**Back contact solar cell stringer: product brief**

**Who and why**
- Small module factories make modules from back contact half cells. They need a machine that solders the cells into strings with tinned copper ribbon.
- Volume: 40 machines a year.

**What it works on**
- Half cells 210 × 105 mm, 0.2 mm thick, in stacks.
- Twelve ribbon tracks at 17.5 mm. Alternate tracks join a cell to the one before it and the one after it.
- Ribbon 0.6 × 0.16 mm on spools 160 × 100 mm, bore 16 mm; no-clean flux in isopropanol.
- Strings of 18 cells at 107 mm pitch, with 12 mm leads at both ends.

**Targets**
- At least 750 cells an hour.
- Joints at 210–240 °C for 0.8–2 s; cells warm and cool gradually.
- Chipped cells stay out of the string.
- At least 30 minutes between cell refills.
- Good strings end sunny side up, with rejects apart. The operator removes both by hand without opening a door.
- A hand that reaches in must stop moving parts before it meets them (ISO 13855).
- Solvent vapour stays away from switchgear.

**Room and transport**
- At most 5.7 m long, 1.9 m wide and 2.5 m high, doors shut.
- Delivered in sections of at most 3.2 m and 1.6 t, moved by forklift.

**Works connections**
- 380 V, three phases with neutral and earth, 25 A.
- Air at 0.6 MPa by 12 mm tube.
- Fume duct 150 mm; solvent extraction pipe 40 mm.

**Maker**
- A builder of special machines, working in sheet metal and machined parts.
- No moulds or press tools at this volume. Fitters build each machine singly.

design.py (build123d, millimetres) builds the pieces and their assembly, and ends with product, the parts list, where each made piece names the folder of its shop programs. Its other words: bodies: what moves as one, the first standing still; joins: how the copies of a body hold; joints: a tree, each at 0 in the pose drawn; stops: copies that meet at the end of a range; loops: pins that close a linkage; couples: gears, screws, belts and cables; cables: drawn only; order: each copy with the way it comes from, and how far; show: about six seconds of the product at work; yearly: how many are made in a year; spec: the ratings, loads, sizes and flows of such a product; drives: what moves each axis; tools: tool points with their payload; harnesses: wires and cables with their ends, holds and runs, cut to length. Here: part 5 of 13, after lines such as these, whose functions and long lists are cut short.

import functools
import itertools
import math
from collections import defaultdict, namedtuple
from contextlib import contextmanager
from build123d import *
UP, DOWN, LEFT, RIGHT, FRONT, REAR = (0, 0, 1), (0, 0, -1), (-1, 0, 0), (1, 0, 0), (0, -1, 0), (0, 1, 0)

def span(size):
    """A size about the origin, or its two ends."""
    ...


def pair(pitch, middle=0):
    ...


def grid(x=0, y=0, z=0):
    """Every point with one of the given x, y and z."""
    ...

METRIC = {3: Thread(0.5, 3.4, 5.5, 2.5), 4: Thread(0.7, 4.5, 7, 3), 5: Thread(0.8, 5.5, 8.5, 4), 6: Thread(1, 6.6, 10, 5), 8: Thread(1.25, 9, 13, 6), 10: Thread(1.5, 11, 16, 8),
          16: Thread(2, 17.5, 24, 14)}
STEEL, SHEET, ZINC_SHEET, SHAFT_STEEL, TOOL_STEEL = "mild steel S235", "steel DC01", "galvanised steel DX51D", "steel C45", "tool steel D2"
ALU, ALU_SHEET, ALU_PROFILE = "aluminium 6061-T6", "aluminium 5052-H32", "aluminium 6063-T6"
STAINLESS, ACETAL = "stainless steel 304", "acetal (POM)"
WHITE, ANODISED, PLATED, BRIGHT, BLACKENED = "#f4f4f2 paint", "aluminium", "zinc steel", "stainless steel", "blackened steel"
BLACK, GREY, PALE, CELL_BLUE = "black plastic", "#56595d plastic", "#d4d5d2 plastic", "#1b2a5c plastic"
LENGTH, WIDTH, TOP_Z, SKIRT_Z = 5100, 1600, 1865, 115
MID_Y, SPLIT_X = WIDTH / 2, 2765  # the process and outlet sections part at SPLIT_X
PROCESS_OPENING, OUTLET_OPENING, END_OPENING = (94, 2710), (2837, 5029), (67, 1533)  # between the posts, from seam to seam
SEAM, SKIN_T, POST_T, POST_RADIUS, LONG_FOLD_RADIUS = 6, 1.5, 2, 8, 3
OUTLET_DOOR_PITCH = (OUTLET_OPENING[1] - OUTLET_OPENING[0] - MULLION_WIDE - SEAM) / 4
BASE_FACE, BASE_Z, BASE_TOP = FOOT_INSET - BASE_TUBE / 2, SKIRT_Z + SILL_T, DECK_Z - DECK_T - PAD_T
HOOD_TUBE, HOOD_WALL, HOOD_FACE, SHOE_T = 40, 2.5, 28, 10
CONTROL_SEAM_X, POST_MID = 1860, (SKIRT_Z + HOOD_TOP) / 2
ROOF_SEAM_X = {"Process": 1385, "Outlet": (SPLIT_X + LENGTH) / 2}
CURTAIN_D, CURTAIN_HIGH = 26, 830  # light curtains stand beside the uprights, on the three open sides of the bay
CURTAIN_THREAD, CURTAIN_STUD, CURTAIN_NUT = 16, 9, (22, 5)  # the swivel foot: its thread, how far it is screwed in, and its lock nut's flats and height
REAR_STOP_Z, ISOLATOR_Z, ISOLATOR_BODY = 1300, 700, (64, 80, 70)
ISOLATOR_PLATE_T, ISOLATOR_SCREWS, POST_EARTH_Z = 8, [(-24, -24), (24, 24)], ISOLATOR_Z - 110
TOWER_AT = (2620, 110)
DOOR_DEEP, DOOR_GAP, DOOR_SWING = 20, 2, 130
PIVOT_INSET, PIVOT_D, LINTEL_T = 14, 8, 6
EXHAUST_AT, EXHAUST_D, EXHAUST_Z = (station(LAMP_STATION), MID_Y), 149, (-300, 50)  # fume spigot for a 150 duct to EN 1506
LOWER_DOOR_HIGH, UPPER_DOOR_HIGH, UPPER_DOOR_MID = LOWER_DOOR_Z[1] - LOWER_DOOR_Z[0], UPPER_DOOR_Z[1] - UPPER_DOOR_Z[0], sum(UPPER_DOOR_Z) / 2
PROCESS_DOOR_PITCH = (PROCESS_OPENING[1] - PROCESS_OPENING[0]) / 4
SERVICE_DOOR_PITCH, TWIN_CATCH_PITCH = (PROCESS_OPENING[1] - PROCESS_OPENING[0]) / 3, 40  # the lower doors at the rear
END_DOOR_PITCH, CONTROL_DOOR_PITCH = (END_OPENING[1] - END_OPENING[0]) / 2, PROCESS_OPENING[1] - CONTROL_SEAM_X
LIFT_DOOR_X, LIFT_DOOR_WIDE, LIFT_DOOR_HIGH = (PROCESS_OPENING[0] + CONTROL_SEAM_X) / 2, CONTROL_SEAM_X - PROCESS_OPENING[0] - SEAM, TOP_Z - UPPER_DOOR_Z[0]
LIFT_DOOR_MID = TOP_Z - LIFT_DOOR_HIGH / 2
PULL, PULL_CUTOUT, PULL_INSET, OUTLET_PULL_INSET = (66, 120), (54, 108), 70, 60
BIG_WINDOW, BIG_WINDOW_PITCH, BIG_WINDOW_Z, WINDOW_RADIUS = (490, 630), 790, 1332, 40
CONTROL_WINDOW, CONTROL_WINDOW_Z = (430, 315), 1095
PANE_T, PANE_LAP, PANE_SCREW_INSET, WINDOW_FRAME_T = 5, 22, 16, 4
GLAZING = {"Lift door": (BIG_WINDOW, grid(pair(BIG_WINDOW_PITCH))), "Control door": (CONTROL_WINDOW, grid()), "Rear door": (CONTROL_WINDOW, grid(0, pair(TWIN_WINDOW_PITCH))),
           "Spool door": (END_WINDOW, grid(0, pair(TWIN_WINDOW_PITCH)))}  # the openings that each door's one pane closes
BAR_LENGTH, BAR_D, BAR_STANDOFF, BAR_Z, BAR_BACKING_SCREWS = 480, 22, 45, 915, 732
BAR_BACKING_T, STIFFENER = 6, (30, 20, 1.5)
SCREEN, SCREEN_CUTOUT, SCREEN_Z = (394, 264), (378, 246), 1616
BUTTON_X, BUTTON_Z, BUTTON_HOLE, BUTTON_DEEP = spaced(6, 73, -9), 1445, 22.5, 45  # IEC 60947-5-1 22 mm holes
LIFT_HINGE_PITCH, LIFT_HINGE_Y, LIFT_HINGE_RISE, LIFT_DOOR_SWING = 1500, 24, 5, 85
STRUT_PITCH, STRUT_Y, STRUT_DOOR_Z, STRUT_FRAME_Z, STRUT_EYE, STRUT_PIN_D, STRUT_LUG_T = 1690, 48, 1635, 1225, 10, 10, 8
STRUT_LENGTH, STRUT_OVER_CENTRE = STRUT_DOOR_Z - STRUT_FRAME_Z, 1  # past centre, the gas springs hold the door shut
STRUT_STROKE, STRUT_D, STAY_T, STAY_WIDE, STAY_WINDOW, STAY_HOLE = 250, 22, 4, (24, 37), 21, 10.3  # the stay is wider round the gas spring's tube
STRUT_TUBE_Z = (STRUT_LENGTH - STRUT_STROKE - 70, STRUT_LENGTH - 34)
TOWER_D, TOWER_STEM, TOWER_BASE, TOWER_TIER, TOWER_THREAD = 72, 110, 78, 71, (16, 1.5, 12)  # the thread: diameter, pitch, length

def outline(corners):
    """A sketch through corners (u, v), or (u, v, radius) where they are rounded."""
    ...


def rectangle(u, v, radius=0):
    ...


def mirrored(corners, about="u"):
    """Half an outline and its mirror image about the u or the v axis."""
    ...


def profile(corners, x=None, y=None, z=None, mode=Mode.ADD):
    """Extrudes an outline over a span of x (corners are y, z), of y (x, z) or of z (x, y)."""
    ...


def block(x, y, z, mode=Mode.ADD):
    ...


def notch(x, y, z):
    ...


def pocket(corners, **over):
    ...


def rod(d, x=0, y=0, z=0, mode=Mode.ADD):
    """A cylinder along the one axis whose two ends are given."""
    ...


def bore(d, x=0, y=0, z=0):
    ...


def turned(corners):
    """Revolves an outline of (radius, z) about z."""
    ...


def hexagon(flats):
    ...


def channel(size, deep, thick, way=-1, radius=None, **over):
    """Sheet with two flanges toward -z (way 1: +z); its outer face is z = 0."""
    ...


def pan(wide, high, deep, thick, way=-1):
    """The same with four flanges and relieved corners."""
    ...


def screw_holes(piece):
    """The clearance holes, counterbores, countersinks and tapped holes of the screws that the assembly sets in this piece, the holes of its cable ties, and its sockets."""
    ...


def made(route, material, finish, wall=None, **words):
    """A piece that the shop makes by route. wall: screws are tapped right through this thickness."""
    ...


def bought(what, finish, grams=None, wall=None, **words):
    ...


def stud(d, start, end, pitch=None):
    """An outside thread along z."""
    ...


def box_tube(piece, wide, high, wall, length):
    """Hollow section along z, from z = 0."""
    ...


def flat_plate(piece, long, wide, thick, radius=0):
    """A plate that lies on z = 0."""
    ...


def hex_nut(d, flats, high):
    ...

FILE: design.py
@made("laser, weld, powder", SHEET, WHITE)
def make_left_roof():
    """Cut back along the lift doors. Its origin is on the seam between the sheets."""
    x = ROOF_SEAM_X["Process"]
    with BuildPart() as p:
        profile(mirrored([(-x, -MID_Y, POST_RADIUS + POST_T), (PROCESS_OPENING[0] - SEAM / 2 - x, -MID_Y), (PROCESS_OPENING[0] - SEAM / 2 - x, HOOD_FACE - MID_Y), (-0.5, HOOD_FACE - MID_Y)]), z=(0, SKIN_T))
        screw_holes("Left roof")
    return p.part


@made("laser, weld, powder", SHEET, WHITE)
def make_middle_roof():
    x = ROOF_SEAM_X["Process"]
    with BuildPart() as p:
        profile(mirrored([(0.5, HOOD_FACE - MID_Y), (CONTROL_SEAM_X + SEAM / 2 - x, HOOD_FACE - MID_Y), (CONTROL_SEAM_X + SEAM / 2 - x, -MID_Y), (SPLIT_X - 0.5 - x, -MID_Y)]), z=(0, SKIN_T))
        bore(EXHAUST_D, EXHAUST_AT[0] - x, EXHAUST_AT[1] - MID_Y, (0, SKIN_T))
        bore(TOWER_THREAD[0] + 0.5, TOWER_AT[0] - x, TOWER_AT[1] - MID_Y, (0, SKIN_T))
        screw_holes("Middle roof")
    return p.part


def outlet_roof(piece, radius):
    long = LENGTH - ROOF_SEAM_X["Outlet"]
    with BuildPart() as p:
        profile(mirrored([(0.5, -MID_Y), (long, -MID_Y, radius)]), z=(0, SKIN_T))
        screw_holes(piece)
    return p.part


@made("laser, powder", SHEET, WHITE)
def make_bay_roof():
    return outlet_roof("Bay roof", 0)


@made("laser, weld, powder", SHEET, WHITE)
def make_right_roof():
    return outlet_roof("Right roof", POST_RADIUS + POST_T)


# ---- Doors
def pane_size(door):
    window, middles = GLAZING[door]
    return [size + 2 * (PANE_LAP + off) for size, off in zip(window, middles[-1])]


def swing_door(pitch, high, pull_inset=PULL_INSET, pull_y=0, hand=1):
    """The features of a pivoted door: outer face on z = 0, y up, pivots at -x and pull at +x (hand -1: the other way)."""
    wide = pitch - SEAM
    pan(wide, high, DOOR_DEEP, SKIN_T)
    bore(PIVOT_D + 0.3, hand * (PIVOT_INSET - wide / 2), span(high), -DOOR_DEEP / 2)
    with Locations((hand * (wide / 2 - pull_inset), pull_y)):
        notch(*PULL_CUTOUT, (-SKIN_T, 0))


def windows(door, y=0):
    size, middles = GLAZING[door]
    with Locations((0, y)), Locations(*middles):
        pocket(rectangle(*size, WINDOW_RADIUS), z=(-SKIN_T, 0))


@made("laser, brake, powder", SHEET, WHITE)
def make_process_door():
    with BuildPart() as p:
        swing_door(PROCESS_DOOR_PITCH, LOWER_DOOR_HIGH)
    return p.part


@made("laser, brake, powder", SHEET, WHITE)
def make_service_door():
    with BuildPart() as p:
        swing_door(SERVICE_DOOR_PITCH, LOWER_DOOR_HIGH)
    return p.part


@made("laser, brake, powder", SHEET, WHITE)
def make_outlet_door():
    with BuildPart() as p:
        swing_door(OUTLET_DOOR_PITCH, LOWER_DOOR_HIGH, OUTLET_PULL_INSET)
    return p.part


@made("laser, brake, powder", SHEET, WHITE)
def make_end_door():
    with BuildPart() as p:
        swing_door(END_DOOR_PITCH, LOWER_DOOR_HIGH)
    return p.part


@made("laser, brake, weld, powder", SHEET, WHITE)
def make_spool_door():
    with BuildPart() as p:
        swing_door(END_DOOR_PITCH, UPPER_DOOR_HIGH)
        windows("Spool door")
    return p.part


@made("laser, brake, weld, powder", SHEET, WHITE)
def make_rear_door():
    with BuildPart() as p:
        swing_door(CONTROL_DOOR_PITCH, UPPER_DOOR_HIGH)
        windows("Rear door")
    return p.part


@made("laser, brake, weld, powder", SHEET, WHITE)
def make_control_door():
    with BuildPart() as p:
        swing_door(CONTROL_DOOR_PITCH, UPPER_DOOR_HIGH, pull_y=BUTTON_Z - UPPER_DOOR_MID, hand=-1)
        windows("Control door", CONTROL_WINDOW_Z - UPPER_DOOR_MID)
        with Locations((0, SCREEN_Z - UPPER_DOOR_MID)):
            notch(*SCREEN_CUTOUT, (-SKIN_T, 0))
        with Locations(*grid(BUTTON_X, BUTTON_Z - UPPER_DOOR_MID)):
            bore(BUTTON_HOLE, z=(-SKIN_T, 0))
    return p.part


@made("laser, brake, weld, powder", SHEET, WHITE)
def make_lift_door():
    with BuildPart() as p:
        channel(LIFT_DOOR_HIGH, DOOR_DEEP, SKIN_T, radius=LONG_FOLD_RADIUS, x=LIFT_DOOR_WIDE)  # welded tubes stiffen its two sides
        windows("Lift door", BIG_WINDOW_Z - LIFT_DOOR_MID)
        screw_holes("Lift door")
    return p.part


@made("saw, weld, powder", STEEL, WHITE)
def make_door_stiffener():
    return box_tube("Door stiffener", *STIFFENER, LIFT_DOOR_HIGH - 20)


@made("laser, drill, weld, powder", STEEL, WHITE, STRUT_LUG_T)
def make_strut_lug():
    reach = STRUT_Y - SKIN_T - STIFFENER[1]
    with BuildPart() as p:
        profile(mirrored([(-12, -14, 8), (reach, -30)]), z=(-STRUT_LUG_T, 0))
        screw_holes("Strut lug")
    return p.part


@made("laser, drill, zinc", STEEL, PLATED, BAR_BACKING_T)
def make_handle_backing():
    return flat_plate("Handle backing", BAR_BACKING_SCREWS + 40, 40, BAR_BACKING_T, 3)


def window_frame(door):
    """Plug welded behind the skin; the pane is screwed to it."""
    window, middles = GLAZING[door]
    with BuildPart() as p:
        with BuildSketch():
            RectangleRounded(*pane_size(door), 8)
            with Locations(*middles):
                RectangleRounded(window[0] + 2, window[1] + 2, WINDOW_RADIUS + 1, mode=Mode.SUBTRACT)
            if door == "Lift door":  # lightened between its windows
                RectangleRounded(BIG_WINDOW_PITCH - window[0] - 2 * PANE_LAP, window[1] - PANE_LAP, WINDOW_RADIUS, mode=Mode.SUBTRACT)
        extrude(amount=WINDOW_FRAME_T)
        screw_holes(f"{door} window frame")
    return p.part


def pane(door):
    return flat_plate(f"{door} pane", *pane_size(door), PANE_T, 8)


@made("laser, drill, weld, powder", STEEL, WHITE, WINDOW_FRAME_T)
def make_lift_door_window_frame():
    return window_frame("Lift door")


@made("router", "PC", "clear")
def make_lift_door_pane():
    return pane("Lift door")


@made("laser, drill, weld, powder", STEEL, WHITE, WINDOW_FRAME_T)
def make_control_door_window_frame():
    return window_frame("Control door")


@made("router", "PC", "clear")
def make_control_door_pane():
    return pane("Control door")


@made("laser, drill, weld, powder", STEEL, WHITE, WINDOW_FRAME_T)
def make_rear_door_window_frame():
    return window_frame("Rear door")


@made("router", "PC", "clear")
def make_rear_door_pane():
    return pane("Rear door")


@made("laser, drill, weld, powder", STEEL, WHITE, WINDOW_FRAME_T)
def make_spool_door_window_frame():
    return window_frame("Spool door")


@made("router", "PC", "clear")
def make_spool_door_pane():
    return pane("Spool door")


def shoulder_screw(d, length, thread, engaged):
    head, high = d + 5, d / 2 + 1
    with BuildPart() as p:
        turned([(0, -engaged), (thread / 2, -engaged), (thread / 2, 0), (d / 2, 0), (d / 2, length), (head / 2, length), (head / 2, length + high, 0.5), (0, length + high)])
        pocket(hexagon(d / 2), z=(length + high / 2, length + high))
    return p.part


@bought("shoulder screw 8 x 3.5, M5 x 5", BRIGHT, 7, material=STAINLESS, threads=stud(5, 0, -5))
def make_door_pivot():
    return shoulder_screw(PIVOT_D, DOOR_GAP + SKIN_T, 5, 5)


@bought("shoulder screw 10 x 10, M8 x 8", BLACKENED, 18, material=SHAFT_STEEL, threads=stud(8, 0, -8))
def make_strut_pin():
    return shoulder_screw(STRUT_PIN_D, STRUT_EYE + 0.4, 8, 8)


@bought("shoulder screw 10 x 14, M8 x 8", BLACKENED, 20, material=SHAFT_STEEL, threads=stud(8, 0, -8))
def make_stay_pin():
    return shoulder_screw(STRUT_PIN_D, STRUT_EYE + STAY_T + 0.4, 8, 8)


@bought("snap-in flush pull 66 x 120", "#cfd1d2 plastic", 35, material="ABS", inside=GREY)
def make_flush_pull():
    (wide, high), deep, wall = [v - 0.2 for v in PULL_CUTOUT], 17, 1.5
    with BuildPart() as p:
        profile(rectangle(*PULL, 4), z=(0, 2))
        block(wide, high, (-deep, 0))
        profile(mirrored([(wide / 2 + 0.6, -SKIN_T), (wide / 2, -6)], "v"), y=40)  # barbs
        pocket(rectangle(wide - 2 * wall, high - 2 * wall, 3), z=(wall - deep, 2))
        block((wide / 2 - 16, wide / 2), high, (0, 2))  # finger lip
    return p.part


@bought("magnetic door stop 40 N on an M6 stud", PLATED, 60, material=STEEL, threads=stud(6, 0, -8))
def make_door_catch():
    long = BASE_FACE - SKIN_T
    with BuildPart() as p:
        turned([(0, -8), (3, -8), (3, 0), (6, 0), (6, long - 10), (10, long - 10), (10, long), (0, long)])
    return p.part


@bought("twin magnetic door stop 2 x 40 N on an M6 stud", PLATED, 110, material=STEEL, threads=stud(6, 0, -8))
def make_twin_catch():
    """Reaches round the flanges of two doors that meet."""
    long, yoke = BASE_FACE - SKIN_T, BASE_FACE - DOOR_DEEP - 3
    with BuildPart() as p:
        turned([(0, -8), (3, -8), (3, 0), (6, 0), (6, yoke), (0, yoke)])
        profile(rectangle(TWIN_CATCH_PITCH + 22, 22, 10), z=(yoke - 4, yoke))
        with Locations(*grid(pair(TWIN_CATCH_PITCH))):
            rod(20, z=(yoke, long))
    return p.part


@bought("coded safety door switch 24 V with 30 N holding magnet and M8 socket", "#d8b400 plastic", 90, material="PBT-GF30")
def make_door_switch():
    with BuildPart() as p:
        profile([(SKIN_T, 8), (DOOR_DEEP + 4, 8), (DOOR_DEEP + 4, 0), (48, 0), (48, 24, 2), (SKIN_T, 24)], x=60)
        screw_holes("Door switch")
    return p.part


@bought("bow handle 22 x 480, tapped M8", "chrome", 520, material=STAINLESS)
def make_bar_handle():
    half = BAR_LENGTH / 2
    with BuildPart() as p:
        with BuildLine():
            FilletPolyline((-half, 0, 0), (-half, 0, BAR_STANDOFF), (half, 0, BAR_STANDOFF), (half, 0, 0), radius=24)
        with BuildSketch(Plane((-half, 0, 0))):
            Circle(BAR_D / 2)
        sweep()
        screw_holes("Bar handle")
    return p.part


BUTT_HINGE, GAS_STRUT = "steel butt hinge 100 x 60 x 3", "gas spring 22/10, 450 N, stroke 250, 410 closed, with friction stop"


@bought(BUTT_HINGE, WHITE, 110, material=STEEL)
def make_hinge_roof_leaf():
    """The pin is the x axis."""
    with BuildPart() as p:
        block(100, (6, 38), (-LIFT_HINGE_RISE, 3 - LIFT_HINGE_RISE))
        with Locations(*grid(pair(75))):
            rod(2 * LIFT_HINGE_RISE - 0.4, span(25))
            block(25, (0, 6), (-LIFT_HINGE_RISE, 3 - LIFT_HINGE_RISE))
        rod(5, span(100))
        screw_holes("Hinge roof leaf")
    return p.part


@bought(BUTT_HINGE, WHITE, 56, material=STEEL)
def make_hinge_door_leaf():
    with BuildPart() as p:
        block(100, (-20, -6), (-LIFT_HINGE_RISE, 3 - LIFT_HINGE_RISE))
        rod(2 * LIFT_HINGE_RISE - 0.4, span(49.6))
        block(49.6, (-6, 0), (-LIFT_HINGE_RISE, 3 - LIFT_HINGE_RISE))
        bore(5.1, span(50))
    return p.part


def strut_stroke():
    """How far a gas spring runs out while its door opens."""
    hinge = Vector(0, LIFT_HINGE_Y, TOP_Z + LIFT_HINGE_RISE)
    pin = hinge + (Vector(0, STRUT_Y, STRUT_DOOR_Z) - hinge).rotate(Axis.X, -LIFT_DOOR_SWING)
    return (pin - Vector(0, STRUT_Y, STRUT_FRAME_Z)).length - STRUT_LENGTH


@bought(GAS_STRUT, "chrome", 220, material=SHAFT_STEEL)
def make_strut_rod():
    """From the lower eye along z."""
    with BuildPart() as p:
        rod(20, span(STRUT_EYE))
        rod(9.9, z=(7, STRUT_LENGTH - 40))
        rod(17.9, z=(STRUT_LENGTH - 50, STRUT_LENGTH - 40))
        bore(STRUT_PIN_D + 0.1, span(STRUT_EYE))
    return p.part


@bought(GAS_STRUT, "black paint", 330, material=STEEL)
def make_strut_tube():
    (low, high), r = STRUT_TUBE_Z, STRUT_D / 2
    gland = low + 20
    with BuildPart() as p:
        turned([(0, low), (r, low, 2), (r, high, 2), (4.5, high), (4.5, STRUT_LENGTH - 7), (0, STRUT_LENGTH - 7)])
        rod(20, span(STRUT_EYE), 0, STRUT_LENGTH)
        bore(STRUT_PIN_D + 0.1, span(STRUT_EYE), 0, STRUT_LENGTH)
        bore(10, z=(low, gland))
        bore(18, z=(gland, high - 3))
    return p.part


@made("laser, zinc", STEEL, PLATED)
def make_door_stay():
    """Hangs on the pins of one gas spring. Its slot stops the door before the springs are fully out."""
    (narrow, wide), (low, high), travel = (size / 2 for size in STAY_WIDE), STRUT_TUBE_Z, round(strut_stroke(), 1)
    slot = (-travel - STRUT_PIN_D / 2, STRUT_PIN_D)
    with BuildPart() as p:
        with BuildSketch(Plane.YZ):
            add(outline(mirrored([(narrow, slot[0] - 10, 10), (narrow, low - 40, 20), (wide, low - 15, 20), (wide, STRUT_LENGTH + 15, 15)], "v")))
            add(outline(rectangle(STAY_WINDOW, (low - 4, high + 4), 3)), mode=Mode.SUBTRACT)
            with Locations((0, STRUT_LENGTH)):
                Circle(STAY_HOLE / 2, mode=Mode.SUBTRACT)
            with Locations((0, sum(slot) / 2)):
                SlotOverall(slot[1] - slot[0], STAY_HOLE, 90, mode=Mode.SUBTRACT)
        extrude(amount=STAY_T)
    return p.part


# ---- Operator's controls
TOUCH_SCREEN, STOP_BUTTON, TOWER_LIGHT = "touch screen 15.6 inch 24 V 25 W, with panel clamps", "emergency stop 22 mm, 2 NC, 24 V", "tower light 70 mm, three tiers and buzzer, 24 V 6 W, with M8 socket"
ISOLATOR = "isolator for two-screw front mounting, 4 poles and five-way earth block, 400 V 40 A, with padlock handle"


@bought(TOUCH_SCREEN, BLACK, 1900, material="PC-ABS")
def make_screen_case():
    with BuildPart() as p:
        profile(rectangle(*SCREEN, 18), z=(0, 9))
        chamfer(p.edges().group_by(Axis.Z)[-1], 2)
        block(SCREEN_CUTOUT[0] - 0.2, SCREEN_CUTOUT[1] - 0.2, (-36, 0))
        with Locations(*grid(pair(240))):
            profile(mirrored([(SCREEN_CUTOUT[1] / 2 + 0.5, -SKIN_T), (SCREEN_CUTOUT[1] / 2 - 0.1, -10)], "v"), x=20)  # spring clamps
        notch(SCREEN[0] - 36, SCREEN[1] - 30, (7, 9))
        screw_holes("Screen case")
    return p.part


@bought(TOUCH_SCREEN, PALE, 60, material="PC")
def make_screen_surround():
    with BuildPart() as p:
        block(SCREEN[0] - 36, SCREEN[1] - 30, (7, 9))
        notch(SCREEN[0] - 72, SCREEN[1] - 60, (7, 9))
    return p.part


@bought(TOUCH_SCREEN, "#6b6e6c plastic", 300, material="glass")
def make_screen_glass():
    with BuildPart() as p:
        block(SCREEN[0] - 75, SCREEN[1] - 63, (7, 8))
    return p.part


def button_body():
    """The neck that snaps into the panel, and the contact block behind it."""
    r = BUTTON_HOLE / 2
    turned([(0, 0), (r - 0.1, 0), (r - 0.1, -SKIN_T), (r + 0.5, -SKIN_T), (r - 0.5, -8), (r - 0.5, -BUTTON_DEEP), (0, -BUTTON_DEEP)])


def push_button(cap_d, cap_high):
    with BuildPart() as p:
        button_body()
        turned([(0, 0), (15, 0), (15, 9, 1), (cap_d / 2, 9), (cap_d / 2, cap_high, 3), (0, cap_high)])
    return p.part


@bought(STOP_BUTTON, "#e8c800 plastic", 50, material="PA6")
def make_stop_button_base():
    with BuildPart() as p:
        button_body()
        turned([(0, 0), (30, 0), (30, 1.5), (15, 1.5), (15, 14), (0, 14)])
    return p.part


@bought(STOP_BUTTON, "#d8241c plastic", 15, material="PA6")
def make_stop_button_head():
    with BuildPart() as p:
        turned([(0, 14), (11, 14), (11, 20), (21, 20), (21, 32, 5), (0, 34)])
    return p.part


@bought("pilot lamp 22 mm, white, 24 V 0.5 W", "#b9b4b8 plastic", 25, material="PA6")
def make_power_lamp():
    return push_button(24, 13)


@bought("push button 22 mm, green, 1 NO, 24 V", "#6fa84f plastic", 35, material="PA6")
def make_start_button():
    return push_button(27, 22)


@bought("push button 22 mm, yellow, 1 NO, 24 V", "#e0dc6a plastic", 35, material="PA6")
def make_reset_button():
    return push_button(27, 22)


@bought("push button 22 mm, red, 1 NC, 24 V", "#c8384a plastic", 35, material="PA6")
def make_halt_button():
    return push_button(27, 22)


@bought("latching button 22 mm, black, 1 NO, 24 V", BLACK, 35, material="PA6")
def make_mode_button():
    return push_button(27, 26)


@bought(ISOLATOR, "#d8241c plastic", 60, material="PA6")
def make_isolator_handle():
    with BuildPart() as p:
        profile(rectangle(ISOLATOR_BODY[0], ISOLATOR_BODY[0], 5), z=(0, ISOLATOR_PLATE_T))
        turned([(0, -BUTTON_DEEP), (BUTTON_HOLE / 2 - 0.5, -BUTTON_DEEP), (BUTTON_HOLE / 2 - 0.5, 0), (22, 0), (22, 18, 2), (0, 18)])
        profile(rectangle(12, 44, 5), z=(18, 32))
        screw_holes("Isolator handle")
    return p.part


@bought(ISOLATOR, PALE, 260, material="PA6")
def make_isolator():
    """Two screws through the handle's plate and the post hold the switch, and take its torque."""
    wide, high, deep = ISOLATOR_BODY
    with BuildPart() as p:
        profile(mirrored([(wide / 2, -SKIN_T), (wide / 2, -28), (high / 2, -28), (high / 2, -deep)], "v"), x=wide)
        with GridLocations(wide / 4, 0, 3, 1):
            notch(1, high, (-deep, 16 - deep))
        bore(BUTTON_HOLE - 1, z=(-BUTTON_DEEP, 0))
        screw_holes("Isolator")
    return p.part


def curtain_tube():
    """The beams pass through the flat toward +x, and the lead through the foot. It is turned on the foot's thread until it faces its mate, and locked there."""
    r, foot, (flats, nut) = CURTAIN_D / 2, CURTAIN_THREAD / 2, CURTAIN_NUT
    start = nut + METRIC[CURTAIN_THREAD].pitch  # one turn of thread stays free
    with BuildPart() as p:
        turned([(2.2, -CURTAIN_STUD), (foot, -CURTAIN_STUD), (foot, start), (r, start), (r, CURTAIN_HIGH, 2), (0, CURTAIN_HIGH), (0, 10), (2.2, 10)])
        notch((r - 2, r), CURTAIN_D, (start + 2, CURTAIN_HIGH))
        add(hex_nut(CURTAIN_THREAD, flats, nut))  # the lock nut, run down on the deck
    return p.part


@bought("safety light curtain, sender, tube 26 x 830, no dead zone, resolution 14, 12 ms, 24 V 3 W, M16 swivel foot with lock nut", "#a4a7ab paint", 480, material=ALU, threads=stud(CURTAIN_THREAD, 0, -CURTAIN_STUD))
def make_curtain_sender():
    return curtain_tube()


@bought("safety light curtain, receiver, tube 26 x 830, no dead zone, resolution 14, 12 ms, 24 V 4 W, M16 swivel foot with lock nut", "#a4a7ab paint", 480, material=ALU, threads=stud(CURTAIN_THREAD, 0, -CURTAIN_STUD))
def make_curtain_receiver():
    return curtain_tube()


@bought(TOWER_LIGHT, "#cfcfcf plastic", 330, material="PC-ABS", threads=stud(TOWER_THREAD[0], 0, -TOWER_THREAD[2], TOWER_THREAD[1]))
def make_tower_base():
    d, _, long = TOWER_THREAD
    with BuildPart() as p:
        turned([(3, -long), (d / 2, -long), (d / 2, 0), (30, 0), (30, 4), (13, 4), (10, 12), (10, TOWER_STEM), (TOWER_D / 2, TOWER_STEM, 4), (TOWER_D / 2, TOWER_STEM + TOWER_BASE), (0, TOWER_STEM + TOWER_BASE), (0, TOWER_STEM), (3, TOWER_STEM)])
        screw_holes("Tower base")
    return p.part


@bought("ISO4035 M16x1.5", PLATED)
def make_tower_nut():
    return hex_nut(TOWER_THREAD[0], 24, 8)


def tower_tier():
    with BuildPart() as p:
        rod(TOWER_D, z=(0, TOWER_TIER))
        chamfer(p.edges().filter_by(GeomType.CIRCLE), 1)
    return p.part


@bought(TOWER_LIGHT, "#ecd024 plastic", 80, material="PC")
def make_yellow_tier():
    return tower_tier()


@bought(TOWER_LIGHT, "#2f9436 plastic", 80, material="PC")
def make_green_tier():
    return tower_tier()


@bought(TOWER_LIGHT, "#d82428 plastic", 80, material="PC")
def make_red_tier():
    return tower_tier()


# ==================== Assembly, in the order of fitting ====================
PLACES, WHERE, BODY_OF, DECK, EARTH_STUDS = defaultdict(list), {}, {}, {}, {}
JOINS, JOINTS, STOPS, LOOPS, COUPLES, DRIVES, TOOLS, CABLES, ORDER = [], [], [], [], [], [], [], [], []
STEPS = [ORDER]


def world(on, point=(0, 0, 0)):
    """A point given on a copy, or at a place, in the machine's coordinates."""
    return [round(v, 4) for v in ((WHERE[on] if isinstance(on, str) else on) * Pos(*point)).position]


def heading(on, way):
    return [round((b - a) / 1000, 6) for a, b in zip(world(on), world(on, Vector(way) * 1000))]


def place(piece, at, body="frame"):
    PLACES[piece].append(at)
    name = f"{piece}-{len(PLACES[piece])}"
    WHERE[name], BODY_OF[name] = at, body
    return name


def step(copies, way, travel=None):
    """way: where they come from, a list of moves outward, or the word for what is formed in place."""
    how = {"in_place": way} if isinstance(way, str) else {"path": way} if isinstance(way[0], list) else {"from": way, "travel": travel or 60}
    STEPS[-1].append({"put": list(copies), **(how if STEPS[-1] else {})})


def way_in(at, way):
    return way if isinstance(way, str) else [heading(at, move) for move in way] if isinstance(way, list) else heading(at, way)


def join(name, **joins):
    for kind, others in joins.items():
        JOINS.extend([name, other, kind] for other in ([others] if isinstance(others, str) else others))


def put(piece, at, way=UP, body="frame", travel=None, **joins):
    """Fits one copy, which comes from way in its own coordinates."""
    name = place(piece, at, body)
    step([name], way_in(at, way), travel)
    join(name, **joins)
    return name


def put_all(piece, places, way=UP, body="frame", travel=None, **joins):
    """Fits several copies that lie alike and don't touch each other."""
    names = [place(piece, at, body) for at in places]
    step(names, way_in(places[0], way), travel)
    for name in names:
        join(name, **joins)
    return names


def put_unit(at, parts, way=UP, travel=None):
    """Fits the parts of one bought unit together: (piece, body), or (piece, body, place within the unit)."""
    names = [place(piece, at * (shift[0] if shift else Pos()), body) for piece, body, *shift in parts]
    step(names, way_in(at, way), travel)
    return names


@contextmanager
def group(name, way=UP, travel=None):
    """What is fitted within is built aside, and then goes in as one."""
    STEPS.append([])
    yield
    steps = STEPS.pop()
    STEPS[-1].append({"group": name, "steps": steps})
    step(["@" + name], way_in(Pos(), way), travel)


def serves(hole, wanted):
    """Copies of one piece share a hole, though a sheet may lie under the screw's head on one of them."""
    apart = Vector(hole.at) - Vector(wanted.at)
    in_line = hole[:2] == wanted[:2] and hole.way == wanted.way and apart.length < 3 and apart.cross(Vector(hole.way)).length < 0.01
    return in_line and hole.depth + apart.dot(Vector(hole.way)) > wanted.depth - 0.01
